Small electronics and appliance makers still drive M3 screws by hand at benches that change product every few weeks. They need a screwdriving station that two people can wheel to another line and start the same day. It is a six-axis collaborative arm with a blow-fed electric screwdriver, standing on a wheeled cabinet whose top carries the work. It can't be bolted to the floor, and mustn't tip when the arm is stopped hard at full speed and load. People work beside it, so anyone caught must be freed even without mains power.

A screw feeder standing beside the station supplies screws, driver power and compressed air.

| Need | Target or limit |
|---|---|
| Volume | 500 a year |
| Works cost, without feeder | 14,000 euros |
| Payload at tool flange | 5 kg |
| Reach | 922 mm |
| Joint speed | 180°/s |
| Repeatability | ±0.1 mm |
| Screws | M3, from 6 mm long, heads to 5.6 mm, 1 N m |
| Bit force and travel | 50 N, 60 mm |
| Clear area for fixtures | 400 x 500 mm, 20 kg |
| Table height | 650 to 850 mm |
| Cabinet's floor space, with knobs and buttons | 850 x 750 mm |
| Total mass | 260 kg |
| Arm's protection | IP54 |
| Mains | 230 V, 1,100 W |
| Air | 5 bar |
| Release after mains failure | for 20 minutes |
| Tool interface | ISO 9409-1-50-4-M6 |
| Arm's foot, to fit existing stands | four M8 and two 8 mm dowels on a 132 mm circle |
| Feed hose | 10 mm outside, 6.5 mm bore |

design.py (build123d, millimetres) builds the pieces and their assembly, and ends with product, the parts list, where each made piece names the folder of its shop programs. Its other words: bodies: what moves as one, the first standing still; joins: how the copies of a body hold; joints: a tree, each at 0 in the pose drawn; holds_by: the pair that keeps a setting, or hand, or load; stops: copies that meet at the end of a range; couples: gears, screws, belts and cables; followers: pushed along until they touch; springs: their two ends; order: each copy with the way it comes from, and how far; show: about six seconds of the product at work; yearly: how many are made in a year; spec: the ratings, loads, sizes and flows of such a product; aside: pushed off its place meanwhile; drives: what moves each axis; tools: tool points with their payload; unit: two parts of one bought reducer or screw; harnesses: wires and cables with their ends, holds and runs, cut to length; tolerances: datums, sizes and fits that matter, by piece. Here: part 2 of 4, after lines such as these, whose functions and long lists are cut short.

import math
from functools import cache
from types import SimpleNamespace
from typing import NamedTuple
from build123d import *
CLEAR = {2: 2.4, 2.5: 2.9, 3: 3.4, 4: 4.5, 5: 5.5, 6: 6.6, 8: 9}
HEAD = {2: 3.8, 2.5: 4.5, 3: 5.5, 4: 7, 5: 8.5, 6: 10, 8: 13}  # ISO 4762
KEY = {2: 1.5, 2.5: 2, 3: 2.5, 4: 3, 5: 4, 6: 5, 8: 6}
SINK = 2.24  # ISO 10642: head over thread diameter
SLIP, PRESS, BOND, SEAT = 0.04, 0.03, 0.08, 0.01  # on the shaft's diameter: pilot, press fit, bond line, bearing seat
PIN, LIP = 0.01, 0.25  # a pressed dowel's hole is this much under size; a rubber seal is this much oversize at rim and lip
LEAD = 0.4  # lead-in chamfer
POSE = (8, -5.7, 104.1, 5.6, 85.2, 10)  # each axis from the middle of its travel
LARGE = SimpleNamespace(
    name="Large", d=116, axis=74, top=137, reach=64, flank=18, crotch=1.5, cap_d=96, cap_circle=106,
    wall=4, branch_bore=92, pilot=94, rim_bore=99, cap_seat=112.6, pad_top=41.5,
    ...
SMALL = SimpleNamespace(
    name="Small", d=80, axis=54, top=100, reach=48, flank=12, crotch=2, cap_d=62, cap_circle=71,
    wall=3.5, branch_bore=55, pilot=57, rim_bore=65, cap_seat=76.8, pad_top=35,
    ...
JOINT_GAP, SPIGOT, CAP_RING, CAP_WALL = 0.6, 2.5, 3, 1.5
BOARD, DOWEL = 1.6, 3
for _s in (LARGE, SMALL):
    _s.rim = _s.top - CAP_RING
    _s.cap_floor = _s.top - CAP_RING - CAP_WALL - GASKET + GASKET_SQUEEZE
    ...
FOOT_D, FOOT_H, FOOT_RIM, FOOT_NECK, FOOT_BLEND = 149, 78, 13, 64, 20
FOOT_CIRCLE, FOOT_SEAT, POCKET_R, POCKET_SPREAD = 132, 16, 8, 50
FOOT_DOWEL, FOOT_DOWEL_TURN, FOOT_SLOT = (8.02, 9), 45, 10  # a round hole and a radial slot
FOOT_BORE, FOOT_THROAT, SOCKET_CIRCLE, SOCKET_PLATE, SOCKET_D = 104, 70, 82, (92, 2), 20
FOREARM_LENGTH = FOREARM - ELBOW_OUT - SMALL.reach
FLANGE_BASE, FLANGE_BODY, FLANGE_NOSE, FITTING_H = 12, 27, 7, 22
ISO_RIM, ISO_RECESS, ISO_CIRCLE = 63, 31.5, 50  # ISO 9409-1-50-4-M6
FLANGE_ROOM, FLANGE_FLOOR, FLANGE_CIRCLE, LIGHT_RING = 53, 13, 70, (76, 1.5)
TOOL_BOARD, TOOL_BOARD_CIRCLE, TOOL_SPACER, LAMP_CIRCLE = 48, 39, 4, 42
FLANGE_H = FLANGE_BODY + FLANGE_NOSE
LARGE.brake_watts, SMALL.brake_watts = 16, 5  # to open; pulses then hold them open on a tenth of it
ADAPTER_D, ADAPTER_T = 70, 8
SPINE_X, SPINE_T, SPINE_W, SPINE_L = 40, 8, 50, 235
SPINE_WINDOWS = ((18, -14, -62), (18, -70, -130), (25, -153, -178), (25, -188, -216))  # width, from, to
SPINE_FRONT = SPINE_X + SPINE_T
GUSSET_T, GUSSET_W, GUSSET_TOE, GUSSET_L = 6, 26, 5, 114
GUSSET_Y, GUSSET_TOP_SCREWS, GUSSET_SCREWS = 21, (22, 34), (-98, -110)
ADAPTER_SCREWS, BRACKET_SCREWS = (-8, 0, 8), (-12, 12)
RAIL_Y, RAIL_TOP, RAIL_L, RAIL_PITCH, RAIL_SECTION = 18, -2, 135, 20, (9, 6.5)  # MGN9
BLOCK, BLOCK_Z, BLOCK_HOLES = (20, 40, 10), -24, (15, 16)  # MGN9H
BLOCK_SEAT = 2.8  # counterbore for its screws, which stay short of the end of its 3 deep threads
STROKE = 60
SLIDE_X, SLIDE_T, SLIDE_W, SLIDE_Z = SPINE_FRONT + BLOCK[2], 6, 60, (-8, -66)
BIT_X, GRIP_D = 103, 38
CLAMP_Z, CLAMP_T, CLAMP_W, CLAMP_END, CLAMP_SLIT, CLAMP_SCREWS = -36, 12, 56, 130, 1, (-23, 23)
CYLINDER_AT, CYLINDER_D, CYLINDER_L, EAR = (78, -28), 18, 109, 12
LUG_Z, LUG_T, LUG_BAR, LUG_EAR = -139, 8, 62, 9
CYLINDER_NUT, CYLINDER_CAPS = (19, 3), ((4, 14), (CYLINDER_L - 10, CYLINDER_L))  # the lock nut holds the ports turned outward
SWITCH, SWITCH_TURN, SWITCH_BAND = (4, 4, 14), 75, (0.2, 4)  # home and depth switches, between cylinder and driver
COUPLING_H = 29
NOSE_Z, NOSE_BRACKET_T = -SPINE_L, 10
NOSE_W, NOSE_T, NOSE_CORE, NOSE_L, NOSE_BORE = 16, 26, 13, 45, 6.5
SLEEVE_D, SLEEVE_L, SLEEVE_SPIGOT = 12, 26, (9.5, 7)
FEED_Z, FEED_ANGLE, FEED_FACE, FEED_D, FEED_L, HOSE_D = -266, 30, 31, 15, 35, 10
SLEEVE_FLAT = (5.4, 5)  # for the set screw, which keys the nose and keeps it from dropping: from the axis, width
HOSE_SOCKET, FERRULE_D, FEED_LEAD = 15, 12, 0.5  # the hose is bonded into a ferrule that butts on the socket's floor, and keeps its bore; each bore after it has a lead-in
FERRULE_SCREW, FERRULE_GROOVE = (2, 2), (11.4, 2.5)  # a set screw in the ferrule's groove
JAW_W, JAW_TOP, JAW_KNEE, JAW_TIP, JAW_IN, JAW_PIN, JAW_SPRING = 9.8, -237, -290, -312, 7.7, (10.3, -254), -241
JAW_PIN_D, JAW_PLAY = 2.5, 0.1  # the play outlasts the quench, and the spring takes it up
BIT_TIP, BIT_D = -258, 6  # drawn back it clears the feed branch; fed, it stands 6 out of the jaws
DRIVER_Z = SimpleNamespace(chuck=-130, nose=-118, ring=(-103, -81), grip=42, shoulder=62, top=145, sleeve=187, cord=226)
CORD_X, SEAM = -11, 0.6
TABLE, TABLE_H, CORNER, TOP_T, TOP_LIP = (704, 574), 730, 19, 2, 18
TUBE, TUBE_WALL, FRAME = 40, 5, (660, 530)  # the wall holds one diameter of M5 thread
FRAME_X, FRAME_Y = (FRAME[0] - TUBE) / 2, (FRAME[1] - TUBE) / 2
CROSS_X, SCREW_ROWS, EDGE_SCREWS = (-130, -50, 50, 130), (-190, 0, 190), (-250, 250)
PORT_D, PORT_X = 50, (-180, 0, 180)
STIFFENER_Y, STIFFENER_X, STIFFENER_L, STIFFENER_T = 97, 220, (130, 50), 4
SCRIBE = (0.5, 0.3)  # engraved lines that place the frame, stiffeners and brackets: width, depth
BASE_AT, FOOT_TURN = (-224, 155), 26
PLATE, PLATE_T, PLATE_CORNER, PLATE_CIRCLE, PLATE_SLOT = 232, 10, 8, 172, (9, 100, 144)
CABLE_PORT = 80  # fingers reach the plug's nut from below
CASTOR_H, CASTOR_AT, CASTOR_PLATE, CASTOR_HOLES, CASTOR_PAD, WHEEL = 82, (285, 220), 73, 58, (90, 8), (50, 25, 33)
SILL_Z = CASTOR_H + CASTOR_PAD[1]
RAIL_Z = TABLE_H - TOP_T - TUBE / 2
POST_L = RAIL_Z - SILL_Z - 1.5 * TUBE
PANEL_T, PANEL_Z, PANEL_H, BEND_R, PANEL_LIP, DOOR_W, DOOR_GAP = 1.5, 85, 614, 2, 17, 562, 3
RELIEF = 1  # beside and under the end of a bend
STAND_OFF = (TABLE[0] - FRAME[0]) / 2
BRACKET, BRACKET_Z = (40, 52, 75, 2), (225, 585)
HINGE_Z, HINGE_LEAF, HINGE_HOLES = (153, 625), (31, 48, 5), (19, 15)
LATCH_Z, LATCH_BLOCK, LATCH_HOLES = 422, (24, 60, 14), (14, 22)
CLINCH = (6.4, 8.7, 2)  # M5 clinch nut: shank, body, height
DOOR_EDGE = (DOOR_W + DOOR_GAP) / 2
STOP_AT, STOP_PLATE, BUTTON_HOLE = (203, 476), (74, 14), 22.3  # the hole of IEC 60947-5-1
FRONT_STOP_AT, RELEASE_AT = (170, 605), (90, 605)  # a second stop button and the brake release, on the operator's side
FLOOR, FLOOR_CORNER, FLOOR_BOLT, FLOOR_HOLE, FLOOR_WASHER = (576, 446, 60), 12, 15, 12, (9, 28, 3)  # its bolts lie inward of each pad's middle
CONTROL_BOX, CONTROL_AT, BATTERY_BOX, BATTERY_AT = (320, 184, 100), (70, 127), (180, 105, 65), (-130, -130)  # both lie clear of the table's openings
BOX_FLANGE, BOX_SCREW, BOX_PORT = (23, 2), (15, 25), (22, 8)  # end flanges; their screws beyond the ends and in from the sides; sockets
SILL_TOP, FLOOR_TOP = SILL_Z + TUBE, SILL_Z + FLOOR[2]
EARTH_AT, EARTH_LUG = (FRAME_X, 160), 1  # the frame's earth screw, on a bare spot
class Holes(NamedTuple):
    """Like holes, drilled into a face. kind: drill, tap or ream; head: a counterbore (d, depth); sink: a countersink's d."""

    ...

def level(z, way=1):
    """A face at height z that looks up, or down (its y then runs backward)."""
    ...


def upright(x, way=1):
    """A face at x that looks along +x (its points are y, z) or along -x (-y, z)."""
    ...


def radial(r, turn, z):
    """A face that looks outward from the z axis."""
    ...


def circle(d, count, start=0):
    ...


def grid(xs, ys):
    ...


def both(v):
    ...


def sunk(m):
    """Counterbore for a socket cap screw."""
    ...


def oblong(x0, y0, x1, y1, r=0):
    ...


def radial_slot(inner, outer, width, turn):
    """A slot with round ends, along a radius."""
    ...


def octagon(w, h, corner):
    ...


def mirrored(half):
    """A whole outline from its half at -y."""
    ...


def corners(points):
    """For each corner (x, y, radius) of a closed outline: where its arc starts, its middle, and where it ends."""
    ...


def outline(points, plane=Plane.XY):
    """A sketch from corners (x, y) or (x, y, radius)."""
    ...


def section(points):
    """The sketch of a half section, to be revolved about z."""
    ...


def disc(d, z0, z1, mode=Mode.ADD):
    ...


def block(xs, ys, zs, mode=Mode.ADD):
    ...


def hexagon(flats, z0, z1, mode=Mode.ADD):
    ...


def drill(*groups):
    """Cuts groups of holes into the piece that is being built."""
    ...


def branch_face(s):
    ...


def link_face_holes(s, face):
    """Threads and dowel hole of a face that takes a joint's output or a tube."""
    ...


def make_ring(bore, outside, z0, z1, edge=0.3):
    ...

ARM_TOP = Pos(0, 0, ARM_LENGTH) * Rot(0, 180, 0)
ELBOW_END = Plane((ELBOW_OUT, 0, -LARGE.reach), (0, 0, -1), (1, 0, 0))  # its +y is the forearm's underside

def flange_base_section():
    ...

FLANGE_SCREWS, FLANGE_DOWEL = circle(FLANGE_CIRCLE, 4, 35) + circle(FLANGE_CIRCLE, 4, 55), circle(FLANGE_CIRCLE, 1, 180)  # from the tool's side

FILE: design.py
def flange_base_holes():
    under = level(-FLANGE_BASE, -1)
    return [Holes(under, FLANGE_SCREWS, 3, 7.5, "tap", False), Holes(under, FLANGE_DOWEL, DOWEL + 0.02, 5, "ream", False)]


def make_flange_base():
    with BuildPart() as base:
        revolve(section(flange_base_section()))
        drill(*link_face_holes(SMALL, level(0)), *flange_base_holes())
    return base.part


def tool_flange_section():
    rim, spigot, ledge = (ISO_RIM - SLIP) / 2, (SMALL.pilot - SLIP) / 2, FLANGE_H - LIGHT_RING[1]
    return [(0, 6), (ISO_RECESS / 2, 6), (ISO_RECESS / 2, 0, LEAD), (rim, 0, LEAD), (rim, FLANGE_NOSE), (SMALL.d / 2, FLANGE_NOSE, 1), (SMALL.d / 2, ledge), (LIGHT_RING[0] / 2 - 0.1, ledge),
            (LIGHT_RING[0] / 2 - 0.1, FLANGE_H), (spigot, FLANGE_H), (spigot, FLANGE_H + 2, LEAD), (FLANGE_ROOM / 2, FLANGE_H + 2), (FLANGE_ROOM / 2, FLANGE_FLOOR), (0, FLANGE_FLOOR)]


def fitting_face(turn):
    return radial(SMALL.d / 2, turn, FITTING_H)


FITTING_TURNS, FITTING_SEAT, SOCKET_THREAD = (270, 0, 90), (15, 2), 7  # the socket and two buttons
LIGHT_WAY, LIGHT_TURN = 4, 20  # channels from the board's lamps to the light ring


def tool_flange_holes():
    return dict(
        face=[Holes(level(0, -1), circle(ISO_CIRCLE, 4), 6, 8, "tap", False), Holes(level(0, -1), circle(ISO_CIRCLE, 1, -135), 6.02, 7, "ream", False),
              Holes(level(FLANGE_NOSE, -1), FLANGE_SCREWS, CLEAR[3], FLANGE_BODY, head=sunk(3))],
        back=[Holes(level(FLANGE_H), FLANGE_DOWEL, DOWEL - PIN, 4, "ream", False), Holes(level(FLANGE_FLOOR), circle(TOOL_BOARD_CIRCLE, 2, 45), 2.5, 6, "tap", False)],
        side=[Holes(fitting_face(turn), [(0, 0)], 12, 14.5, "tap", head=FITTING_SEAT) for turn in FITTING_TURNS],
    )


def make_tool_flange():
    with BuildPart() as flange:
        revolve(section(tool_flange_section()))
        with Locations(Rot(0, 0, LIGHT_TURN), Rot(0, 0, LIGHT_TURN + 90)):
            block(both(SMALL.d), both(LIGHT_WAY / 2), (FLANGE_H - LIGHT_RING[1], FLANGE_H + 3), Mode.SUBTRACT)
        for holes in tool_flange_holes().values():
            drill(*holes)
    return flange.part


def light_mirrors():
    with BuildPart() as cones:
        with PolarLocations(LAMP_CIRCLE / 2, 4):
            Cone(1.1, 0.1, 1, align=(Align.CENTER, Align.CENTER, Align.MIN))
    return cones.part


def make_light_ring():
    """A light guide, lying on its back: a peg over each lamp, a mirror cone, and a tongue out to the ring."""
    thickness, reach = LIGHT_RING[1] - 0.1, FLANGE_H - FLANGE_FLOOR - TOOL_SPACER - BOARD - 2
    with BuildPart() as ring:
        add(make_ring(LIGHT_RING[0], SMALL.d, 0, thickness, 0))
        with PolarLocations(LAMP_CIRCLE / 2, 4):
            block((-1.5, (LIGHT_RING[0] - LAMP_CIRCLE + 1) / 2), both(1.5), (0, thickness))
            Cone(1.3, 1, reach, align=(Align.CENTER, Align.CENTER, Align.MIN))
        add(light_mirrors(), mode=Mode.SUBTRACT)
    return ring.part


def make_tool_board():
    with BuildPart() as board:
        disc(TOOL_BOARD, 0, BOARD)
        drill(Holes(level(BOARD), circle(TOOL_BOARD_CIRCLE, 2, 45), 2.7, BOARD))
    return board.part


def make_fitting(socket):
    """A flat push button, or the sunk M8 socket with eight contacts (IEC 61076-2-104): the plug's M8 x 1 thread goes in round its insert."""
    with BuildPart() as fitting:
        disc(12, -13, -FITTING_SEAT[1])
        disc(FITTING_SEAT[0] - 1, -FITTING_SEAT[1], 0)
        with PolarLocations(FITTING_SEAT[0] / 2, 2):
            block(both(1.6), both(0.75), (-1.2, 0), Mode.SUBTRACT)  # for a pin spanner
        if socket:
            add(make_ring(5.4, 8, -SOCKET_THREAD, 0, 0), mode=Mode.SUBTRACT)
            drill(Holes(level(0), [(0, 0), *circle(3.4, 7)], 0.7, 4))
        else:
            add(make_ring(9.5, 11, -1, 0, 0), mode=Mode.SUBTRACT)
    return fitting.part


def make_base_socket():
    with BuildPart() as socket:
        hexagon(25, -3, 0)
        disc(17, -16, 0)
        disc(SOCKET_D, 0, 9)
    return socket.part


def make_nut(m, flats, height):
    with BuildPart() as nut:
        hexagon(flats, 0, height)
        disc(m, 0, height, Mode.SUBTRACT)
    return nut.part


# ================================================================ screwdriving tool
RAIL_HOLES = [RAIL_TOP - 7.5 - RAIL_PITCH * k for k in range(7)]
RAIL_SCREWS = grid(both(RAIL_Y), [RAIL_HOLES[k] for k in (0, 3, 4, 6)])
BLOCK_SCREWS = [(y + u, BLOCK_Z + v) for y in both(RAIL_Y) for u, v in grid(both(BLOCK_HOLES[0] / 2), both(BLOCK_HOLES[1] / 2))]
SPINE_SCREWS = grid(ADAPTER_SCREWS, [-ADAPTER_T / 2]) + grid(both(GUSSET_Y), GUSSET_SCREWS)
LUG_SCREWS = grid(BRACKET_SCREWS, [LUG_Z - LUG_T / 2])
NOSE_SCREWS = grid(BRACKET_SCREWS, [NOSE_Z + NOSE_BRACKET_T / 2])
SLIDE_SCREWS = grid(BRACKET_SCREWS, [CLAMP_Z - CLAMP_T / 2])
PINCH_SCREWS = grid(CLAMP_SCREWS, [CLAMP_Z - CLAMP_T / 2])
CLAMP_X = SLIDE_X + SLIDE_T


def adapter_outline():
    r = ADAPTER_D / 2
    corner = r * math.tan(math.pi / 12)
    return mirrored([(-r, -r, r), (corner, -r, r), (corner + (r - SPINE_W / 2) / math.tan(math.pi / 6), -SPINE_W / 2, 6), (SPINE_X, -SPINE_W / 2)])


def adapter_holes():
    return dict(
        top=[Holes(level(0), grid(GUSSET_TOP_SCREWS, both(GUSSET_Y)), CLEAR[3], ADAPTER_T, head=sunk(3)), Holes(level(0), circle(ISO_CIRCLE, 1, 135), 6 - PIN, ADAPTER_T, "ream")],
        under=[Holes(level(-ADAPTER_T, -1), circle(ISO_CIRCLE, 4), CLEAR[6], ADAPTER_T, head=(sunk(6)[0], 4))],
        edge=[Holes(upright(SPINE_X), SPINE_SCREWS[:3], 3, 6, "tap", False)],
    )


def make_adapter():
    with BuildPart() as adapter:
        extrude(outline(adapter_outline()), ADAPTER_T, dir=(0, 0, -1))
        revolve(section([(0, 0), ((ISO_RECESS - SLIP) / 2, 0), ((ISO_RECESS - SLIP) / 2, SPIGOT, LEAD), (0, SPIGOT)]))  # ISO 9409-1 spigot
        for holes in adapter_holes().values():
            drill(*holes)
    return adapter.part


def spine_outline():
    return oblong(-SPINE_W / 2, -SPINE_L, SPINE_W / 2, 0)


def spine_windows():
    return [oblong(-w / 2, low, w / 2, high, 4.5) for w, high, low in SPINE_WINDOWS]


def spine_holes():
    front = upright(SPINE_FRONT)
    return dict(
        top=[Holes(front, SPINE_SCREWS, CLEAR[3], SPINE_T, head=sunk(3)), Holes(front, RAIL_SCREWS, 3, SPINE_T, "tap")],
        under=[Holes(upright(SPINE_X, -1), LUG_SCREWS + NOSE_SCREWS, CLEAR[4], SPINE_T, head=sunk(4))],
    )


def make_spine():
    with BuildPart() as spine:
        extrude(outline(spine_outline(), upright(SPINE_X)), SPINE_T, dir=(1, 0, 0))
        for window in spine_windows():
            extrude(outline(window, upright(SPINE_X)), SPINE_T, dir=(1, 0, 0), mode=Mode.SUBTRACT)
        for holes in spine_holes().values():
            drill(*holes)
    return spine.part


GUSSET_FACE = Plane.XZ.offset(GUSSET_T / 2)


def gusset_outline():
    toe = -ADAPTER_T - GUSSET_L
    return [(SPINE_X, -ADAPTER_T), (SPINE_X - GUSSET_W, -ADAPTER_T), (SPINE_X - GUSSET_TOE, toe, 2), (SPINE_X, toe)]


def gusset_window():
    return [(SPINE_X - 4, -19, 2.5), (SPINE_X - 20, -19, 2.5), (SPINE_X - 4, -104, 2.5)]


def gusset_holes():
    return [Holes(level(-ADAPTER_T), grid(GUSSET_TOP_SCREWS, [0]), 3, 6.5, "tap", False), Holes(upright(SPINE_X), grid([0], GUSSET_SCREWS), 3, 12, "tap")]


def make_gusset():
    with BuildPart() as gusset:
        extrude(outline(gusset_outline(), GUSSET_FACE), GUSSET_T, dir=(0, 1, 0))
        extrude(outline(gusset_window(), GUSSET_FACE), GUSSET_T, dir=(0, 1, 0), mode=Mode.SUBTRACT)
        drill(*gusset_holes())
    return gusset.part


def carriage_plate_outline():
    return oblong(-SLIDE_W / 2, SLIDE_Z[1], SLIDE_W / 2, SLIDE_Z[0], 2)


def carriage_plate_holes():
    return dict(top=[Holes(upright(CLAMP_X), BLOCK_SCREWS, CLEAR[3], SLIDE_T, head=(sunk(3)[0], BLOCK_SEAT))], under=[Holes(upright(SLIDE_X, -1), SLIDE_SCREWS, CLEAR[4], SLIDE_T, sink=4 * SINK + 0.4)])


def make_carriage_plate():
    with BuildPart() as plate:
        extrude(outline(carriage_plate_outline(), upright(SLIDE_X)), SLIDE_T, dir=(1, 0, 0))
        for holes in carriage_plate_holes().values():
            drill(*holes)
    return plate.part


def driver_clamp_outline():
    (x, y), side, r, split = CYLINDER_AT, CLAMP_W / 2, GRIP_D / 2, BIT_X
    return [(CLAMP_X, y - EAR, 3), (x + EAR, y - EAR, 5), (x + EAR, -side, 4.5), (split, -side), (split, -r), (split - r, -r, r), (split - r, r, r), (split, r), (split, side), (CLAMP_X, side)]


def driver_clamp_holes():
    return dict(top=[Holes(level(CLAMP_Z), [CYLINDER_AT], 16, CLAMP_T, "tap")],  # ISO 6432 nose, M16 x 1.5
                edge=[Holes(upright(CLAMP_X, -1), SLIDE_SCREWS, 4, 8, "tap", False), Holes(upright(BIT_X), PINCH_SCREWS, 4, 9, "tap", False)])


def make_driver_clamp():
    with BuildPart() as clamp:
        extrude(outline(driver_clamp_outline(), level(CLAMP_Z)), CLAMP_T, dir=(0, 0, -1))
        for holes in driver_clamp_holes().values():
            drill(*holes)
    return clamp.part


def clamp_cap_outline():
    return [(BIT_X + CLAMP_SLIT, -CLAMP_W / 2), (CLAMP_END, -CLAMP_W / 2, 1), (CLAMP_END, CLAMP_W / 2, 1), (BIT_X + CLAMP_SLIT, CLAMP_W / 2)]


def clamp_cap_holes():
    return Holes(upright(CLAMP_END), PINCH_SCREWS, CLEAR[4], CLAMP_END - BIT_X, head=sunk(4))


def make_clamp_cap():
    with BuildPart() as cap:
        extrude(outline(clamp_cap_outline(), level(CLAMP_Z)), CLAMP_T, dir=(0, 0, -1))
        with Locations((BIT_X, 0)):
            disc(GRIP_D, CLAMP_Z - CLAMP_T, CLAMP_Z, Mode.SUBTRACT)
        drill(clamp_cap_holes())
    return cap.part


def lug_outline():
    x, y = CYLINDER_AT
    return [(SPINE_FRONT, y - LUG_EAR, 1), (x + LUG_EAR, y - LUG_EAR, 3), (x + LUG_EAR, y + LUG_EAR, 3), (LUG_BAR, y + LUG_EAR, 5), (LUG_BAR, SPINE_W / 2, 2), (SPINE_FRONT, SPINE_W / 2)]


def lug_holes():
    return dict(top=[Holes(level(LUG_Z), [CYLINDER_AT], 6, LUG_T, "tap")], edge=[Holes(upright(SPINE_FRONT, -1), LUG_SCREWS, 4, 9.5, "tap", False)])


def make_lug():
    with BuildPart() as lug:
        extrude(outline(lug_outline(), level(LUG_Z)), LUG_T, dir=(0, 0, -1))
        for holes in lug_holes().values():
            drill(*holes)
    return lug.part


def nose_bracket_outline():
    return mirrored([(SPINE_FRONT, -SPINE_W / 2), (LUG_BAR, -SPINE_W / 2, 2), (LUG_BAR, -14, 5), (BIT_X - 18, -14, 5), (BIT_X - 10, -11, 5), (BIT_X + NOSE_W / 2, -11, 2)])


SET_SCREW_FACE = Plane((BIT_X, 11, NOSE_Z + NOSE_BRACKET_T / 2), (1, 0, 0), (0, 1, 0))


def nose_bracket_holes():
    return dict(top=[Holes(level(NOSE_Z + NOSE_BRACKET_T), [(BIT_X, 0)], SLEEVE_D, NOSE_BRACKET_T, "ream")],
                edge=[Holes(upright(SPINE_FRONT, -1), NOSE_SCREWS, 4, 9.5, "tap", False), Holes(SET_SCREW_FACE, [(0, 0)], 4, 6, "tap")])


def make_nose_bracket():
    with BuildPart() as bracket:
        extrude(outline(nose_bracket_outline(), level(NOSE_Z)), NOSE_BRACKET_T, dir=(0, 0, 1))
        for holes in nose_bracket_holes().values():
            drill(*holes)
    return bracket.part


# The nose and its pieces lie about the bit's axis.
FEED = Plane(Pos(0, 0, FEED_Z) * Rot(0, FEED_ANGLE, 0) * Pos(0, 0, FEED_FACE))
FEED_SEAT = SLEEVE_SPIGOT[0], SLEEVE_SPIGOT[1] + 0.1  # its flat floor leaves no groove for a screw to catch in


def nose_outline():
    """Seen from the side: the guide, and the wedge that carries the feed branch."""
    half, slope = NOSE_W / 2, math.tan(math.radians(FEED_ANGLE))
    toe = FEED.from_local_coords((FEED_D / 2 - 1, 0, 0))
    return [(-half, NOSE_Z), (-half, NOSE_Z - NOSE_L), (half, NOSE_Z - NOSE_L), (half, toe.Z - (toe.X - half) / slope, 5), (toe.X, toe.Z), (toe.X - (NOSE_Z - toe.Z) / slope, NOSE_Z)]


def nose_holes():
    return dict(
        guide=[Holes(level(NOSE_Z), [(0, 0)], SLEEVE_SPIGOT[0], SLEEVE_SPIGOT[1], "ream", False, angle=118), Holes(level(NOSE_Z), [(0, 0)], NOSE_BORE, NOSE_L)],
        feed=[Holes(FEED, [(0, 0)], NOSE_BORE, FEED_FACE - 1, through=False, head=FEED_SEAT), Holes(FEED.offset(-FEED_SEAT[1]), [(0, 0)], NOSE_BORE, 1, sink=NOSE_BORE + 2 * FEED_LEAD)],
        pins=[Holes(upright(-NOSE_W / 2, -1), grid(both(JAW_PIN[0]), [JAW_PIN[1]]), JAW_PIN_D - PIN, NOSE_W, "ream")],
    )


def make_nose_body():
    with BuildPart() as nose:
        extrude(outline(nose_outline(), Plane.XZ), NOSE_T / 2, both=True)
        for side in both(1):
            cheek = (side * NOSE_CORE / 2, side * NOSE_T)
            block(both(JAW_W / 2 + 0.1), cheek, (NOSE_Z, NOSE_Z - NOSE_L), Mode.SUBTRACT)  # the jaw's slot
            block((NOSE_W / 2, 2 * NOSE_W), cheek, (NOSE_Z, NOSE_Z - NOSE_L), Mode.SUBTRACT)
        for holes in nose_holes().values():
            drill(*holes)
    return nose.part


def spigot_section(stock):
    """stock: left for grinding."""
    spigot = (SLEEVE_SPIGOT[0] + PRESS) / 2 + stock
    return [(NOSE_BORE / 2, -SLEEVE_SPIGOT[1]), (spigot, -SLEEVE_SPIGOT[1], LEAD), (spigot, 0)]


def guide_sleeve_section(stock=0):
    r = (SLEEVE_D - SLIP) / 2 + stock
    return [*spigot_section(stock), (r, 0), (r, SLEEVE_L, 0.6), (NOSE_BORE / 2, SLEEVE_L)]


def feed_tube_section(stock=0):
    floor = FEED_L - HOSE_SOCKET
    return [*spigot_section(stock), (FEED_D / 2, 0, 1.5), (FEED_D / 2, FEED_L, 1), (FERRULE_D / 2, FEED_L), (FERRULE_D / 2, floor), (NOSE_BORE / 2, floor, FEED_LEAD)]


def make_guide_sleeve():
    with BuildPart() as sleeve:
        revolve(section(guide_sleeve_section()))
        block(both(SLEEVE_D), (SLEEVE_FLAT[0], SLEEVE_D), [(NOSE_BRACKET_T + v) / 2 for v in both(SLEEVE_FLAT[1])], Mode.SUBTRACT)
    return sleeve.part


def ferrule_screw_hole():
    return Holes(radial(FEED_D / 2, 0, FEED_L - HOSE_SOCKET / 2), [(0, 0)], FERRULE_SCREW[0], (FEED_D - FERRULE_D) / 2 + 0.2, "tap")


def make_feed_tube():
    with BuildPart() as tube:
        revolve(section(feed_tube_section()))
        drill(ferrule_screw_hole())
    return tube.part


def ferrule_section():
    return oblong((HOSE_D + BOND) / 2, 0, (FERRULE_D - BOND) / 2, HOSE_SOCKET, 0.2)


def make_hose_ferrule():  # takes a 10 x 6.5 feed hose
    with BuildPart() as ferrule:
        revolve(section(ferrule_section()))
        add(make_ring(FERRULE_GROOVE[0], FEED_D, *[(HOSE_SOCKET + v) / 2 for v in both(FERRULE_GROOVE[1])], 0), mode=Mode.SUBTRACT)
    return ferrule.part


# For M3 screws from 6 long: the head sits 4.2 over the tips, so the point is in its hole before the jaws open.
JAW_STEP, JAW_CUP, JAW_POCKET, JAW_THROAT, SPRING_D, SPRING_SEAT = NOSE_Z - NOSE_L - 1, JAW_TIP + 4.5, 6, 3, 4, 4
JAW_CONE, JAW_RELIEF = 30, (1.2, JAW_TIP + 10)  # half the seat's angle; the split faces stand back round the seat, so that the head doesn't wedge
JAW_NECK = JAW_CUP - (JAW_POCKET - JAW_THROAT) / 2 / math.tan(math.radians(JAW_CONE))
JAW_MOUTH, JAW_FUNNEL = 7.6, 15  # wider than the nose's bore, and half its angle: a screw's head meets no ledge
JAW_WAIST = JAW_STEP - (JAW_MOUTH - JAW_POCKET) / 2 / math.tan(math.radians(JAW_FUNNEL))
JAW_PAD, JAW_SWING = ((NOSE_CORE + SLIP) / 2, JAW_STEP + 8), 4  # shut, a pad on the nose centres each jaw; a 5.6 head passes at 1.5 degrees
JAW_POINT, JAW_TAPER = 2.5, JAW_TIP + 9


def jaw_face_outline():
    return [(-JAW_W / 2, JAW_TOP), (-JAW_W / 2, JAW_TAPER), (-JAW_POINT, JAW_TIP), (JAW_POINT, JAW_TIP), (JAW_W / 2, JAW_TAPER), (JAW_W / 2, JAW_TOP)]


def jaw_back():
    """The jaw's outer side with its two steps, as (y, z)."""
    return [(JAW_POINT, JAW_TIP), (5.5, JAW_TIP + 7), (6, JAW_KNEE - 9), (7.5, JAW_KNEE - 7.5), (8, JAW_KNEE - 1.5), (9.5, JAW_KNEE), (NOSE_T / 2, JAW_KNEE + 20)]

def jaw_holes():
    return dict(spring=Holes(Plane.XZ.offset(-JAW_IN), [(0, JAW_SPRING)], SPRING_D + 0.5, SPRING_SEAT), pin=Holes(upright(JAW_W / 2), [JAW_PIN], JAW_PIN_D + JAW_PLAY, JAW_W, "ream"))


def make_jaw():
    with BuildPart() as jaw:
        extrude(outline([(0, JAW_STEP), (0, JAW_TIP), *jaw_back(), (NOSE_T / 2, JAW_TOP), (JAW_IN, JAW_TOP), (JAW_IN, JAW_PAD[1]), JAW_PAD, (JAW_PAD[0], JAW_STEP)], Plane.YZ), JAW_W, both=True)
        extrude(outline(jaw_face_outline(), Plane.XZ), NOSE_T, both=True, mode=Mode.INTERSECT)
        cup, throat = JAW_POCKET / 2, JAW_THROAT / 2  # for the screw's head and its shank
        revolve(section([(0, JAW_STEP), (JAW_MOUTH / 2, JAW_STEP), (cup, JAW_WAIST), (cup, JAW_CUP), (throat, JAW_NECK), (throat, JAW_TIP), (0, JAW_TIP)]), mode=Mode.SUBTRACT)
        block(both(JAW_W), (0, JAW_RELIEF[0]), (JAW_TIP, JAW_RELIEF[1]), Mode.SUBTRACT)
        drill(*jaw_holes().values())
    return jaw.part


SPRING_WIRE, SPRING_COILS, SPRING_FITTED, SPRING_FREE = 0.5, 3.5, JAW_IN + SPRING_SEAT - NOSE_CORE / 2, 7  # 6.5 N as fitted


def make_jaw_spring():
    return make_ring(SPRING_D - 2 * SPRING_WIRE, SPRING_D, 0, SPRING_FITTED, 0)


# ---------------------------------------------------------------- bought parts of the tool
def rail_outline(play=0):
    w, h = RAIL_SECTION[0] / 2 + play, RAIL_SECTION[1] + play
    return mirrored([(0, -w), (3.5, -w), (4.5, 0.9 - w), (5.5, -w), (h, -w)])


def make_guide_rail():
    with BuildPart() as rail:
        extrude(outline(rail_outline(), level(RAIL_TOP)), RAIL_L, dir=(0, 0, -1))
        drill(Holes(upright(RAIL_SECTION[1]), grid([0], RAIL_HOLES), 3.5, RAIL_SECTION[1], head=(6, 3.5)))
    return rail.part


def block_threads():
    return Holes(upright(BLOCK[2]), [(y - RAIL_Y, z) for y, z in BLOCK_SCREWS[4:]], 3, 3, "tap", False)


def make_guide_block():
    with BuildPart() as runner:
        top = level(BLOCK_Z + BLOCK[1] / 2)
        extrude(outline(oblong(2, -BLOCK[0] / 2, BLOCK[2], BLOCK[0] / 2, 0.5), top), BLOCK[1], dir=(0, 0, -1))
        extrude(outline(rail_outline(0.03), top), BLOCK[1], dir=(0, 0, -1), mode=Mode.SUBTRACT)
        drill(block_threads())
    return runner.part


PISTON_Z, PISTON_T = 20, 12


def make_cylinder():
    """Bore 16, short type: z = 0 is the face under its lock nut. Air at the lower port feeds the bit, at the upper one draws it back."""
    r, end, shoulder = CYLINDER_D / 2, PISTON_Z + PISTON_T + STROKE, CYLINDER_CAPS[0][0]
    with BuildPart() as barrel:
        for cap in CYLINDER_CAPS:
            hexagon(CYLINDER_D + 0.2, *cap)
        disc(CYLINDER_D + 2, 0, CYLINDER_L, Mode.INTERSECT)
        revolve(section([(0, -CLAMP_T), (8, -CLAMP_T, 0.8), (8, shoulder), (r, shoulder), (r, CYLINDER_L), (0, CYLINDER_L)]))
        revolve(section([(0, -CLAMP_T), (0, CYLINDER_L - 2), (2.6, CYLINDER_L - 2), (2.6, end), (8, end), (8, PISTON_Z), (4, PISTON_Z), (4, 3), (3.03, 3), (3.03, -CLAMP_T)]), mode=Mode.SUBTRACT)
        drill(Holes(Plane.XZ.offset(r + 1), [(0, sum(cap) / 2) for cap in CYLINDER_CAPS], 5, r + 1))  # M5 air ports
    return barrel.part


def make_cylinder_switch():
    inner = CYLINDER_D / 2 + SWITCH_BAND[0]
    with BuildPart() as switch:
        extrude(outline(oblong(inner, -SWITCH[1] / 2, inner + SWITCH[0], SWITCH[1] / 2, 0.8)), SWITCH[2] / 2, both=True)
    return switch.part


def make_switch_band():
    return make_ring(CYLINDER_D - SLIP, CYLINDER_D + 2 * SWITCH_BAND[0], *both(SWITCH_BAND[1] / 2), 0)


ROD_END = LUG_Z + COUPLING_H - 10 - CLAMP_Z


def make_piston_rod():
    with BuildPart() as rod:
        disc(6, ROD_END, PISTON_Z)
        disc(15.94, PISTON_Z, PISTON_Z + PISTON_T)
    return rod.part


def make_rod_coupling():
    with BuildPart() as coupling:
        disc(6, -LUG_T, 0)
        hexagon(10, 0, 4)
        revolve(section([(0, 4), (4, 4), (4, 7), (8, 7, 0.6), (8, 22, 1.5), (0, 22)]))
        hexagon(9, 22, COUPLING_H)
        disc(6, COUPLING_H - 12, COUPLING_H, Mode.SUBTRACT)
    return coupling.part


HEAD_X, HEAD_W, HEAD_TAPER, LEVER_W = (-25, 29), 42, 1.5, 12
GRIP_FLUTES, FLUTE_PITCH, GRIP_KNURL, SLEEVE_RIBS = (7, -28, 35), 12, (36, -73, -68), 5  # a side: count, from, to; degrees; all round: count, from, to; count
NECK_BAND = 4


def head_outline(at, inset=0):
    less = inset + HEAD_TAPER * (at - DRIVER_Z.shoulder) / (DRIVER_Z.top - DRIVER_Z.shoulder)
    return outline(oblong(HEAD_X[0] + less, inset - HEAD_W / 2, HEAD_X[1] - less, HEAD_W / 2 - inset, 17 - inset), level(at))


def make_driver_head():
    z = DRIVER_Z
    rows = [(z.grip, -19.5, 19.5, 39, 19), (z.grip + 10, -21, 23, 40, 18)]
    with BuildPart() as head:
        loft([outline(oblong(x0, -w / 2, x1, w / 2, r), level(at)) for at, x0, x1, w, r in rows] + [head_outline(z.shoulder - NECK_BAND)])
        loft([head_outline(z.shoulder - NECK_BAND), head_outline(z.top)])
        fillet(head.edges().group_by(Axis.Z)[-1], 3)
        for at in (z.shoulder + 1 - NECK_BAND, z.shoulder + 1, z.top - 5):  # seams of the neck's band and the lid
            extrude(head_outline(at, -SEAM) - head_outline(at, SEAM), SEAM, dir=(0, 0, 1), mode=Mode.SUBTRACT)
        extrude(outline([(-20, z.top - 3), (20, z.top - 3), (16, z.top + 11, 4), (-16, z.top + 11, 4)], upright(2)), 7, dir=(1, 0, 0))  # hanger rib
        for side in both(1):
            face = (side * (HEAD_W / 2 - 1.5), side * HEAD_W)
            block((-8, 12), face, (102, 138), Mode.SUBTRACT)  # switch recess
            for at in range(86, 100, 4):
                block((-8, 12), face, (at, at + 2), Mode.SUBTRACT)  # vents
            skin = (side * (HEAD_W / 2 - SEAM), side * HEAD_W)
            for low, high in ((75, 83), (66, 73)):  # two shallow panels
                extrude(outline(oblong(-8, low, 12, high, 2), Plane.XZ.offset(-skin[0])), 2 * SEAM, dir=(0, side, 0), mode=Mode.SUBTRACT)
            for span in ((z.shoulder + 1 - NECK_BAND, 66), (138, z.top)):  # seam of the two shells
                block((2 - SEAM, 2), skin, span, Mode.SUBTRACT)
            beside = Plane.XZ.offset(-side * (LEVER_W / 2 + 0.3))
            extrude(outline([(26, 100), (30, 96), (33, 84, 20), (32, 60, 30), (25, 28), (22, 28), (23, 44), (19, 50), (19, 62)], beside), 2, dir=(0, side, 0))  # cheek beside the lever
            extrude(outline([(HEAD_X[1] - 1.4, 102), (HEAD_X[1], 102), (HEAD_X[1], z.top - 5), (HEAD_X[1] - 2.2, z.top - 5)], beside), SEAM, dir=(0, side, 0), mode=Mode.SUBTRACT)  # seam of the lever's cover
    return head.part


def make_driver_switch():
    with BuildPart() as switch:
        block(both(10), (HEAD_W / 2 - 1.5, HEAD_W / 2 + 0.3), (102, 138))
        block(both(SEAM / 2), (HEAD_W / 2, HEAD_W), (102, 138), Mode.SUBTRACT)  # seam
        block(both(4), (HEAD_W / 2, HEAD_W / 2 + 1.8), (110, 130))
    return switch.part


def make_driver_lever():
    with BuildPart() as lever:
        side = [(HEAD_X[1] - 0.9, 112), (HEAD_X[1] - 0.6, 96), (31, 88, 10), (31, 60, 30), (23, 24), (30, 22, 2), (37, 62, 60), (38, 92, 30), (33, 112, 2)]
        extrude(outline(side, Plane.XZ), LEVER_W / 2, both=True)
    return lever.part


def make_driver_grip():
    z, r = DRIVER_Z, GRIP_D / 2
    with BuildPart() as grip:
        revolve(section([(0, z.grip), (r, z.grip), (r, -52), (21.5, -56), (21.5, -66), (20.5, -67), (22, -68), (22, -76, 1), (20, -76), (20, z.ring[1]), (15, z.ring[1]), (15, z.ring[0]),
                         (9, z.nose), (6.03, z.nose), (6.03, z.nose + 12), (8.1, z.nose + 12), (8.1, z.nose + 18.1), (0, z.nose + 18.1)]))
        for side in both(90):
            with PolarLocations(r, GRIP_FLUTES[0], side - FLUTE_PITCH * (GRIP_FLUTES[0] - 1) / 2, FLUTE_PITCH * GRIP_FLUTES[0]):
                block(both(SEAM), both(1), GRIP_FLUTES[1:], Mode.SUBTRACT)
        with PolarLocations(22, GRIP_KNURL[0]):
            block(both(SEAM), both(0.8), GRIP_KNURL[1:], Mode.SUBTRACT)
    return grip.part


def make_driver_chuck():
    z = DRIVER_Z
    with BuildPart() as chuck:
        revolve(section([(0, z.chuck), (5, z.chuck), (8.5, z.chuck + 5), (8.5, z.nose - 0.5), (6, z.nose - 0.5), (6, z.nose + 12.05), (8, z.nose + 12.05), (8, z.nose + 18.05), (0, z.nose + 18.05)]))
        hexagon(6.35, z.chuck, z.chuck + 22, Mode.SUBTRACT)  # ISO 1173, 1/4 inch
        add(make_ring(5.6, 9, z.chuck + 11, z.chuck + 14, 0.6))  # its sprung balls
    return chuck.part


def make_cord_sleeve():
    z = DRIVER_Z
    with BuildPart() as sleeve:
        revolve(section([(0, z.top), (10, z.top), (10, z.top + 7, 2), (7, z.top + 7), (5, z.sleeve, 1), (0, z.sleeve)]))
        with Locations(*[(0, 0, z.top + 13 + 5 * k) for k in range(SLEEVE_RIBS)]):
            add(make_ring(9, 16, 0, 1.5, 0), mode=Mode.SUBTRACT)
    return sleeve.part


def make_bit():
    with BuildPart() as bit:
        hexagon(6.35, DRIVER_Z.chuck - 4, DRIVER_Z.chuck + 22)
        revolve(section([(0, BIT_TIP), (0.6, BIT_TIP), (2, BIT_TIP + 4), (2, BIT_TIP + 36), (BIT_D / 2, BIT_TIP + 39), (BIT_D / 2, DRIVER_Z.chuck), (0, DRIVER_Z.chuck)]))
        add(make_ring(5, 9, DRIVER_Z.chuck + 10.9, DRIVER_Z.chuck + 14.1, 0.6), mode=Mode.SUBTRACT)
        with PolarLocations(0, 4, 45):  # flutes of the cross point
            block((0.4, 3), (0.4, 3), (BIT_TIP, BIT_TIP + 3), Mode.SUBTRACT)
    return bit.part


# ================================================================ cabinet
PLATE_SCREWS = [(BASE_AT[0] + x, BASE_AT[1] + y) for x, y in circle(PLATE_CIRCLE, 8)]
TOP_SCREWS = [(x, y) for x, y in grid((*both(FRAME_X), *CROSS_X), SCREW_ROWS) + grid(EDGE_SCREWS, both(FRAME_Y)) if max(abs(x - BASE_AT[0]), abs(y - BASE_AT[1])) > PLATE / 2]
LONG_STIFFENERS = [(-STIFFENER_X, -STIFFENER_Y), *grid([STIFFENER_X], both(STIFFENER_Y))]
SHORT_STIFFENERS = grid([0], both(STIFFENER_Y))
BACKING = (TUBE / 2 - FRAME_X, BASE_AT[1] - PLATE / 2, CROSS_X[0] - TUBE / 2, FRAME_Y - TUBE / 2)


class Member(NamedTuple):
    """A tube of the frame, along its own x: where its middle lies, its turn, its length, and whether it is mitred."""

    at: tuple
    turn: float
    length: float
    mitred: bool = False

    @property
    def place(self):
        return Pos(*self.at) * Rot(0, 0, self.turn)


MEMBERS = {
    "Front rail": Member((0, -FRAME_Y, RAIL_Z), 0, FRAME[0], True),
    "Right rail": Member((FRAME_X, 0, RAIL_Z), 90, FRAME[1], True),
    "Back rail": Member((0, FRAME_Y, RAIL_Z), 180, FRAME[0], True),
    "Left rail": Member((-FRAME_X, 0, RAIL_Z), 270, FRAME[1], True),
    "Plate rail": Member((CROSS_X[0], 0, RAIL_Z), 90, FRAME[1] - 2 * TUBE),
    "Cross rail": Member((CROSS_X[1], 0, RAIL_Z), 90, FRAME[1] - 2 * TUBE),
    "Long sill": Member((0, -FRAME_Y, SILL_Z + TUBE / 2), 0, FRAME[0], True),
    "Short sill": Member((FRAME_X, 0, SILL_Z + TUBE / 2), 90, FRAME[1], True),
}


def member_holes(name):
    """Threads in a tube's upper wall, for the screws that come down on it."""
    screws = [EARTH_AT] if "sill" in name else TOP_SCREWS + PLATE_SCREWS
    local = [(MEMBERS[name].place.inverse() * Pos(*p)).position for p in screws]
    on_it = [(p.X, p.Y) for p in local if abs(p.Y) < TUBE / 2]
    return [Holes(level(TUBE / 2), on_it, 5, TUBE_WALL, "tap")] if on_it else []


def tube_sketch(plane):
    with BuildSketch(plane) as tube:
        RectangleRounded(TUBE, TUBE, TUBE_WALL + 1)
        RectangleRounded(TUBE - 2 * TUBE_WALL, TUBE - 2 * TUBE_WALL, 1, mode=Mode.SUBTRACT)
    return tube.sketch


def make_member(name):
    half, side = MEMBERS[name].length / 2, TUBE / 2
    with BuildPart() as member:
        extrude(tube_sketch(Plane.YZ), half, both=True)
        if MEMBERS[name].mitred:
            extrude(outline([(-half - 1, -side - 1), (half + 1, -side - 1), (half - TUBE - 1, side + 1), (TUBE + 1 - half, side + 1)]), TUBE, both=True, mode=Mode.INTERSECT)
        drill(*member_holes(name))
    return member.part


def post_holes():
    heights = grid([0], [z - SILL_TOP for z in BRACKET_Z])
    return [Holes(face, heights, 5, TUBE_WALL, "tap") for face in (upright(-TUBE / 2, -1), Plane.XZ.offset(TUBE / 2))]


def make_post():
    with BuildPart() as post:
        extrude(tube_sketch(Plane.XY), POST_L)
        drill(*post_holes())
    return post.part


def make_flat(points, thickness, holes):
    """A flat plate with holes, on z = 0."""
    with BuildPart() as plate:
        extrude(outline(points), thickness, dir=(0, 0, 1))
        drill(*holes)
    return plate.part


def backing_holes():
    inside = [(x, y) for x, y in PLATE_SCREWS if BACKING[0] < x < BACKING[2] and y < BACKING[3]]
    return [Holes(level(PLATE_T), [BASE_AT], CABLE_PORT, PLATE_T), Holes(level(PLATE_T), inside, 5, PLATE_T, "tap")]


def make_backing_plate():  # welded between the rails under the arm
    return make_flat(oblong(*BACKING), PLATE_T, backing_holes())


CASTOR_SCREWS = grid(both(CASTOR_HOLES / 2), both(CASTOR_HOLES / 2))


def centred(w, h, r=0):
    return oblong(-w / 2, -h / 2, w / 2, h / 2, r)


def castor_pad_holes():
    top = level(CASTOR_PAD[1])
    return [Holes(top, CASTOR_SCREWS, 6, CASTOR_PAD[1], "tap"), Holes(top, [(-FLOOR_BOLT, -FLOOR_BOLT)], 8, CASTOR_PAD[1], "tap")]


def make_castor_pad():
    return make_flat(centred(CASTOR_PAD[0], CASTOR_PAD[0], 5), CASTOR_PAD[1], castor_pad_holes())


def box_screws(size, middle=(0, 0)):
    return [(middle[0] + x, middle[1] + y) for x, y in grid(both(size[0] / 2 + BOX_SCREW[0]), both(size[1] / 2 - BOX_SCREW[1]))]


CONTROL_SCREWS, BATTERY_SCREWS = box_screws(CONTROL_BOX, CONTROL_AT), box_screws(BATTERY_BOX, BATTERY_AT)
FLOOR_BOLTS = grid(both(CASTOR_AT[0] - FLOOR_BOLT), both(CASTOR_AT[1] - FLOOR_BOLT))
GLANDS = dict(Mains=(-240, 60), Feeder=(-235, 100), Guard=(-235, 15), Pendant=(-270, 137))  # where the cables leave through the floor


def floor_holes():
    top = level(FLOOR[2])
    glands = Holes(top, list(GLANDS.values()), 16, 12, "tap", False)
    return dict(bolts=Holes(top, FLOOR_BOLTS, FLOOR_HOLE, FLOOR[2]), cables=Holes(top, glands.at, glands.drill, FLOOR[2]), glands=glands,
                boxes=Holes(top, CONTROL_SCREWS + BATTERY_SCREWS, 5, 9, "tap", False))


def make_floor():
    return make_flat(octagon(*FLOOR[:2], FLOOR_CORNER), FLOOR[2], floor_holes().values())


def base_plate_holes():
    top = level(PLATE_T)
    return [Holes(top, [(0, 0)], CABLE_PORT, PLATE_T), Holes(top, circle(PLATE_CIRCLE, 8), CLEAR[5] + 0.5, PLATE_T, head=(10, sunk(5)[1])),
            Holes(top, circle(FOOT_CIRCLE, 4, FOOT_TURN), 8, PLATE_T, "tap"), Holes(top, circle(FOOT_CIRCLE, 2, FOOT_TURN + FOOT_DOWEL_TURN), 8 - PIN, PLATE_T, "ream")]


def base_plate_slots():
    width, inner, outer = PLATE_SLOT
    return [radial_slot(inner - width / 2, outer + width / 2, width, turn) for turn in range(45, 360, 90)]


def make_base_plate():
    with BuildPart() as plate:
        extrude(outline(octagon(PLATE, PLATE, PLATE_CORNER)), PLATE_T, dir=(0, 0, 1))
        for slot in base_plate_slots():
            extrude(outline(slot), PLATE_T, dir=(0, 0, 1), mode=Mode.SUBTRACT)
        drill(*base_plate_holes())
    return plate.part


def make_stiffener(length):
    return make_flat(centred(length, TUBE), STIFFENER_T, [])


def lip(a, b, outward, thickness, depth, mitres=(0, 0)):
    """A flange folded square on the edge a to b of a sheet's outer face, which runs anticlockwise about outward."""
    a, b, outward = Vector(a), Vector(b), Vector(outward)
    along, r = (b - a).normalized(), BEND_R + thickness
    beyond, length = along.cross(outward), (b - a).length
    with BuildPart() as flange:
        extrude(outline([(-RELIEF, 0), (r, 0, r), (r, r), (BEND_R, r), (BEND_R, thickness, BEND_R), (-RELIEF, thickness)], Plane(a, beyond, along)), length, dir=along)
        cuts = [(depth - r) * math.tan(math.radians(m)) for m in mitres]
        extrude(outline([(0, r), (length, r), (length - cuts[1], depth), (cuts[0], depth)], Plane(a + beyond * r, along, -beyond)), thickness, dir=-beyond)
    return flange.part


def scribe(lines, face):
    """Engraves straight lines into a face."""
    grooves = []
    for a, b in lines:
        run = Vector(b) - Vector(a)
        place = Pos((Vector(a) + Vector(b)) / 2) * Rot(0, 0, math.degrees(math.atan2(run.Y, run.X)))
        grooves.append(face.location * place * Box(run.length + SCRIBE[0], SCRIBE[0], 2 * SCRIBE[1], mode=Mode.PRIVATE))
    add(grooves, mode=Mode.SUBTRACT)


def sides(points):
    return [(a[:2], b[:2]) for a, b in zip(points, [*points[1:], points[0]])]


def top_flat():
    """The table's flat part, up to where the bends begin."""
    r = BEND_R + TOP_T
    return octagon(TABLE[0] - 2 * r, TABLE[1] - 2 * r, CORNER - r * (2 - math.sqrt(2)))


def top_bends():
    """The eight edges that are folded, with a relief at each end."""
    found = []
    for a, b in sides(top_flat()):
        relief = (Vector(b) - Vector(a)).normalized() * RELIEF
        found.append((Vector(a) + relief, Vector(b) - relief))
    return found


def top_lines():
    outer, inner = centred(*FRAME), centred(FRAME[0] - 2 * TUBE, FRAME[1] - 2 * TUBE)
    lines = sides(outer) + sides(inner) + [(a[:2], b[:2]) for a, b in zip(outer, inner)]
    lines += [((x + side, inner[0][1]), (x + side, inner[2][1])) for x in CROSS_X for side in both(TUBE / 2)]
    for length, places in zip(STIFFENER_L, (LONG_STIFFENERS, SHORT_STIFFENERS)):
        for x, y in places:
            lines += sides(oblong(x - length / 2, y - TUBE / 2, x + length / 2, y + TUBE / 2))
    return lines


def top_holes():
    return [Holes(level(0), at, d, TOP_T) for at, d in ((TOP_SCREWS, 6), (PLATE_SCREWS, 7), (grid(PORT_X, [0]), PORT_D), ([BASE_AT], CABLE_PORT))]


def make_table_top():
    with BuildPart() as top:
        extrude(outline(top_flat()), TOP_T, dir=(0, 0, -1))
        add([lip(a, b, (0, 0, 1), TOP_T, TOP_LIP) for a, b in top_bends()])
        scribe(top_lines(), level(0))
        drill(*top_holes())
    return top.part


# Panels lie with their outer face on z = 0 and y upward, from the floor.
PANEL_R = BEND_R + PANEL_T
PANEL_EDGE = PANEL_Z + PANEL_H - PANEL_R
PANEL_RETURN = (TABLE[0] - DOOR_W) / 2 - DOOR_GAP


def side_panel_plan(inset=0):
    """The side panel's outer or inner face from above, as (x, z), round both cut corners."""
    half, slant, r = TABLE[1] / 2, inset * math.tan(math.pi / 8), PANEL_R - inset
    right = [(half - CORNER - slant, -inset, r), (half - inset, -CORNER - slant, r), (half - inset, -PANEL_RETURN)]
    return [(-p[0], *p[1:]) for p in reversed(right)] + right


def side_panel_facets():
    arcs = corners(side_panel_plan())
    return [(a[2], b[0]) for a, b in zip(arcs, arcs[1:])]


def side_panel_mitres(facet):
    return 25 * (facet < 4), 25 * (facet > 0)


def side_panel_lines():
    inner = FRAME_Y - TUBE / 2
    return [line for side in both(1) for z in BRACKET_Z for line in sides(oblong(side * inner, z - BRACKET[2] / 2, side * (inner - BRACKET[0]), z + BRACKET[2] / 2))]


def side_panel_holes(left):
    """The left panel takes the hinges and the stop button, the right one the latch's keeper."""
    way = -1 if left else 1
    back = Plane((way * TABLE[1] / 2, 0, DOOR_EDGE - TABLE[0] / 2), (0, 0, -way), (way, 0, 0))
    (away, apart), heights = (HINGE_HOLES, HINGE_Z) if left else (LATCH_HOLES, [LATCH_Z])
    screws = Holes(back, [(-way * away, z + dz) for z in heights for dz in both(apart)], CLINCH[0], PANEL_T)
    return [screws, Holes(level(0), [(-STOP_AT[0], STOP_AT[1])], BUTTON_HOLE, PANEL_T)] if left else [screws]


def make_side_panel(left):
    with BuildPart() as panel:
        extrude(outline(side_panel_plan() + side_panel_plan(PANEL_T)[::-1], Plane.XZ.offset(-PANEL_Z)), PANEL_EDGE - RELIEF - PANEL_Z, dir=(0, 1, 0))
        for k, (a, b) in enumerate(side_panel_facets()):
            outward, relief = Vector(a.Y - b.Y, 0, b.X - a.X).normalized(), (b - a).normalized() * RELIEF
            a, b = a + relief, b - relief
            add(lip((b.X, PANEL_EDGE, b.Y), (a.X, PANEL_EDGE, a.Y), outward, PANEL_T, PANEL_LIP, side_panel_mitres(k)))
        scribe(side_panel_lines(), level(0))
        drill(*side_panel_holes(left))
    return panel.part


def leaf_flat(door):
    """The flat part of the door, or of the front panel, which is folded only at top and bottom."""
    half = DOOR_W / 2 - PANEL_R * door
    return oblong(-half, PANEL_Z + PANEL_R, half, PANEL_EDGE)


def leaf_bends(door):
    found = []
    for a, b in sides(leaf_flat(door))[:: 1 if door else 2]:
        relief = (Vector(b) - Vector(a)).normalized() * RELIEF * door
        found.append((Vector(a) + relief, Vector(b) - relief))
    return found


def door_holes():
    hinges = [(DOOR_EDGE - HINGE_HOLES[0], z + dz) for z in HINGE_Z for dz in both(HINGE_HOLES[1])]
    return [Holes(level(0), hinges + [(LATCH_HOLES[0] - DOOR_EDGE, LATCH_Z + dz) for dz in both(LATCH_HOLES[1])], CLINCH[0], PANEL_T)]


def front_panel_holes():
    return Holes(level(0), [FRONT_STOP_AT, RELEASE_AT], BUTTON_HOLE, PANEL_T)


def make_front_panel():
    with BuildPart() as panel:
        extrude(outline(leaf_flat(False)), PANEL_T, dir=(0, 0, -1))
        add([lip(a, b, (0, 0, 1), PANEL_T, PANEL_LIP) for a, b in leaf_bends(False)])
        drill(front_panel_holes())
    return panel.part


def make_door():
    with BuildPart() as door:
        extrude(outline(leaf_flat(True)), PANEL_T, dir=(0, 0, -1))
        add([lip(a, b, (0, 0, 1), PANEL_T, STAND_OFF) for a, b in leaf_bends(True)])  # its flanges shut against the frame
        drill(*door_holes())
    return door.part


def bracket_hole():
    return Holes(upright(0), [(0, -STAND_OFF + PANEL_T - TUBE / 2)], 6.5, BRACKET[3])


def make_panel_bracket():  # spot-welded inside a panel and screwed to a post
    foot, leg, height, t = BRACKET
    with BuildPart() as bracket:
        extrude(outline([(-foot, 0), (0, 0, BEND_R + t), (0, -leg), (-t, -leg), (-t, -t, BEND_R), (-foot, -t)], Plane.XZ), height / 2, both=True)
        drill(bracket_hole())
    return bracket.part


# ---------------------------------------------------------------- bought parts of the cabinet
def make_castor():
    """Levelling castor: plate, swivel body with thumb wheel and foot, and the wheel's fork."""
    d, width, trail = WHEEL
    with BuildPart() as castor:
        extrude(outline(centred(CASTOR_PLATE, CASTOR_PLATE, 6), level(CASTOR_H)), 5, dir=(0, 0, -1))
        revolve(section([(0, 12), (24, 12), (24, 16), (34, 16, 2), (34, 68, 3), (28, 68), (28, CASTOR_H - 5), (0, CASTOR_H - 5)]))
        extrude(outline([(0, 16), (trail + 9, 16, 8), (trail + 9, 50, 10), (trail - 5, 66), (0, 66)], Plane.XZ), width / 2 + 7, both=True)
        block((-40, 12), both(40), (38, 58), Mode.SUBTRACT)
        with Locations((-8, 0)):
            extrude(outline(circle(44, 12), level(38)), 20, dir=(0, 0, 1))
        with Locations(Pos(trail, 0, d / 2) * Rot(90, 0, 0)):
            disc(d + 4, *both(width / 2 + 0.5), Mode.SUBTRACT)
            disc(8, *both(width / 2 + 9))
        drill(Holes(level(CASTOR_H), CASTOR_SCREWS, CLEAR[6], 5))
    return castor.part


def make_hinge_leaf(door):
    """A leaf along +x from the pin, which lies along y; the door's leaf has the middle knuckle."""
    width, height, t = HINGE_LEAF
    with BuildPart() as leaf:
        extrude(outline(oblong(t + 0.5, -height / 2, width, height / 2, 3)), t, dir=(0, 0, 1))
        for y0, y1 in [both(height / 4 - 0.1)] if door else [(-height / 2, -height / 4), (height / 4, height / 2)]:
            block((DOOR_GAP / 2, 2 * t), (y0, y1), (0, t))
            with Locations(Pos(0, 0, t) * Rot(-90, 0, 0)):
                disc(2 * t - 0.4, y0, y1)
        with Locations(Pos(0, 0, t) * Rot(-90, 0, 0)):
            disc(4.1 if door else 4, *both(height / 2), Mode.SUBTRACT if door else Mode.ADD)
        drill(Holes(level(t), grid([HINGE_HOLES[0]], both(HINGE_HOLES[1])), CLEAR[5], t, sink=5 * SINK))
    return leaf.part


def make_latch(door):
    """Ball catch with its knob on the door, or its keeper; each along +x from the door's gap."""
    width, height, t = LATCH_BLOCK
    with BuildPart() as latch:
        extrude(outline(oblong(1, -height / 2, 1 + width, height / 2, 2)), t, dir=(0, 0, 1))
        if door:
            with Locations((LATCH_HOLES[0], 8)):
                add(Solid.revolve(outline([(0, t), (4, t), (4, t + 14), (8, t + 16, 2), (8, t + 28, 5), (0, t + 28)], Plane.XZ).face(), 360, Axis.Z))
            with Locations(Pos(0, 0, t / 2) * Rot(0, 90, 0)):
                disc(6, -1, 1)
        drill(Holes(level(t), grid([LATCH_HOLES[0]], both(LATCH_HOLES[1])), CLEAR[5], t, head=sunk(5)))
    return latch.part


def make_stop_guard():
    side, t = STOP_PLATE
    with BuildPart() as guard:
        extrude(outline(centred(side, side, 5)), t, dir=(0, 0, 1))
        chamfer(guard.edges().group_by(Axis.Z)[-1], 2)
        disc(54, t - 6, t, Mode.SUBTRACT)
        disc(22, -14, 0)
        disc(20, -45, -14)  # contact block with two openers
    return guard.part


def make_stop_button():
    t = STOP_PLATE[1]
    with BuildPart() as button:
        revolve(outline([(0, t - 6), (11, t - 6), (11, t + 6), (20, t + 6), (20, t + 17, 7), (0, t + 17)], Plane.XZ))
    return button.part


def make_release_button():  # sunk in its guard ring
    with BuildPart() as button:
        revolve(section([(0, 0), (15, 0), (15, 10, 1), (12, 10), (12, 6), (0, 6)]))
        disc(22, -14, 0)
        disc(20, -45, -14)  # contact block with two closers
    return button.part


def box_port(size, turn, along):
    """The face round a socket in a box's wall; turn: the way it looks, from +x."""
    return Plane(radial(size[turn % 180 // 90] / 2, turn, size[2] / 2).location * Pos(along, 0))


CONTROL_PORTS = {name: box_port(CONTROL_BOX, *place) for name, place in {
    "stop": (180, -76), "robot": (180, -50), "pendant": (180, -10), "feeder": (180, 20), "mains": (180, 50), "guard": (180, 76),
    "battery": (270, 0), "release": (270, 40), "front stop": (270, 75)}.items()}
BATTERY_PORT, CONTROL_VENTS = box_port(BATTERY_BOX, 0, 0), (12, 20, (4, 50))  # pitch, count, size


def make_box(size, ports):
    """A case with a closed lid, on two end flanges."""
    length, width, height = size
    with BuildPart() as box:
        extrude(outline(centred(length, width, 4)), height, dir=(0, 0, 1))
        extrude(outline(centred(length + 2 * BOX_FLANGE[0], width - 20, 4)), BOX_FLANGE[1], dir=(0, 0, 1))
        with Locations(*ports):
            disc(BOX_PORT[0], 0, BOX_PORT[1])
        drill(Holes(level(BOX_FLANGE[1]), box_screws(size), CLEAR[5], BOX_FLANGE[1]))
    return box.part


def make_control_box():  # its vents are in the upright wall toward the door
    pitch, count, (width, height) = CONTROL_VENTS
    with BuildPart() as box:
        add(make_box(CONTROL_BOX, CONTROL_PORTS.values()))
        with Locations(box_port(CONTROL_BOX, 90, 0)), GridLocations(pitch, 0, count, 1):
            block(both(width / 2), both(height / 2), both(1), Mode.SUBTRACT)
    return box.part


def make_gland():
    with BuildPart() as gland:
        revolve(section([(0, -8), (8, -8), (8, 0), (7.6, 0), (7.6, 5.5), (10.6, 5.5), (10.6, 19), (7.6, 25), (0, 25)]))
        hexagon(19, 0, 3.5)
        disc(8, -8, 25, Mode.SUBTRACT)
    return gland.part


# ---------------------------------------------------------------- fasteners
@cache
def make_screw(m, length, head="cap"):
    r, tip = m / 2, [(0, -length), (m / 2, -length, 0.1 * m)]
    top, key, crown = {
        "cap": (m, KEY[m], [(r, 0), (HEAD[m] / 2, 0), (HEAD[m] / 2, m, 0.1 * m)]),  # ISO 4762
        "button": (0.55 * m, 0.6 * m, [(r, 0), (0.95 * m, 0), (0.95 * m, 0.1 * m), (0.75 * m, 0.37 * m), (0.42 * m, 0.55 * m)]),  # ISO 7380
        "sunk": (0, 0.63 * m, [(r, r - SINK * r), (SINK * r, 0)]),  # ISO 10642
        "set": (0, 0.5 * m, [(r, 0)]),  # ISO 4026
    }[head]
    with BuildPart() as screw:
        revolve(section([*tip, *crown, (0, top)]))
        hexagon(key, top - 0.45 * m, top, Mode.SUBTRACT)
    return screw.part


def make_clinch_nut():
    with BuildPart() as nut:
        revolve(section([(2.5, -0.9), (CLINCH[0] / 2, -0.9), (CLINCH[0] / 2, 0), (CLINCH[1] / 2, 0), (CLINCH[1] / 2, CLINCH[2]), (2.5, CLINCH[2])]))
    return nut.part


@cache
def make_dowel(d, length):
    with BuildPart() as dowel:
        revolve(section([(0, 0), (d / 2, 0, 0.3), (d / 2, length, 0.3), (0, length)]))
    return dowel.part


# ================================================================ places
SIZES = {"Large": LARGE, "Small": SMALL}
JOINT_SIZES = [LARGE] * 3 + [SMALL] * 3
LARGE_BRANCH, SMALL_BRANCH = branch_face(LARGE).location, branch_face(SMALL).location
FLIP = Rot(180, 0, 0)

# Each joint has two frames on its axis: the face that takes its output, and its housing.
FOOT = Pos(*BASE_AT, TABLE_H + PLATE_T) * Rot(0, 0, FOOT_TURN)
FACE_1 = FOOT * Pos(0, 0, FOOT_H)

HOUSING_1 = FACE_1 * Rot(0, 0, POSE[0])
FACE_2 = HOUSING_1 * LARGE_BRANCH
HOUSING_2 = FACE_2 * Rot(0, 0, 90 + POSE[1])
ARM = HOUSING_2 * LARGE_BRANCH
HOUSING_3 = ARM * ARM_TOP * LARGE_BRANCH.inverse()
FACE_3 = HOUSING_3 * Rot(0, 0, 180 + POSE[2])
FORE = FACE_3 * ELBOW_END.location
FORE_END = FORE * Plane((0, 0, FOREARM_LENGTH), (0, 1, 0), (0, 0, -1)).location
HOUSING_4 = FORE_END * SMALL_BRANCH.inverse()
FACE_4 = HOUSING_4 * Rot(0, 0, POSE[3] - 90)
HOUSING_5 = FACE_4 * SMALL_BRANCH.inverse()
FACE_5 = HOUSING_5 * Rot(0, 0, POSE[4] - 90)
HOUSING_6 = FACE_5 * SMALL_BRANCH.inverse()
FACE_6 = HOUSING_6 * Rot(0, 0, 180 + POSE[5])
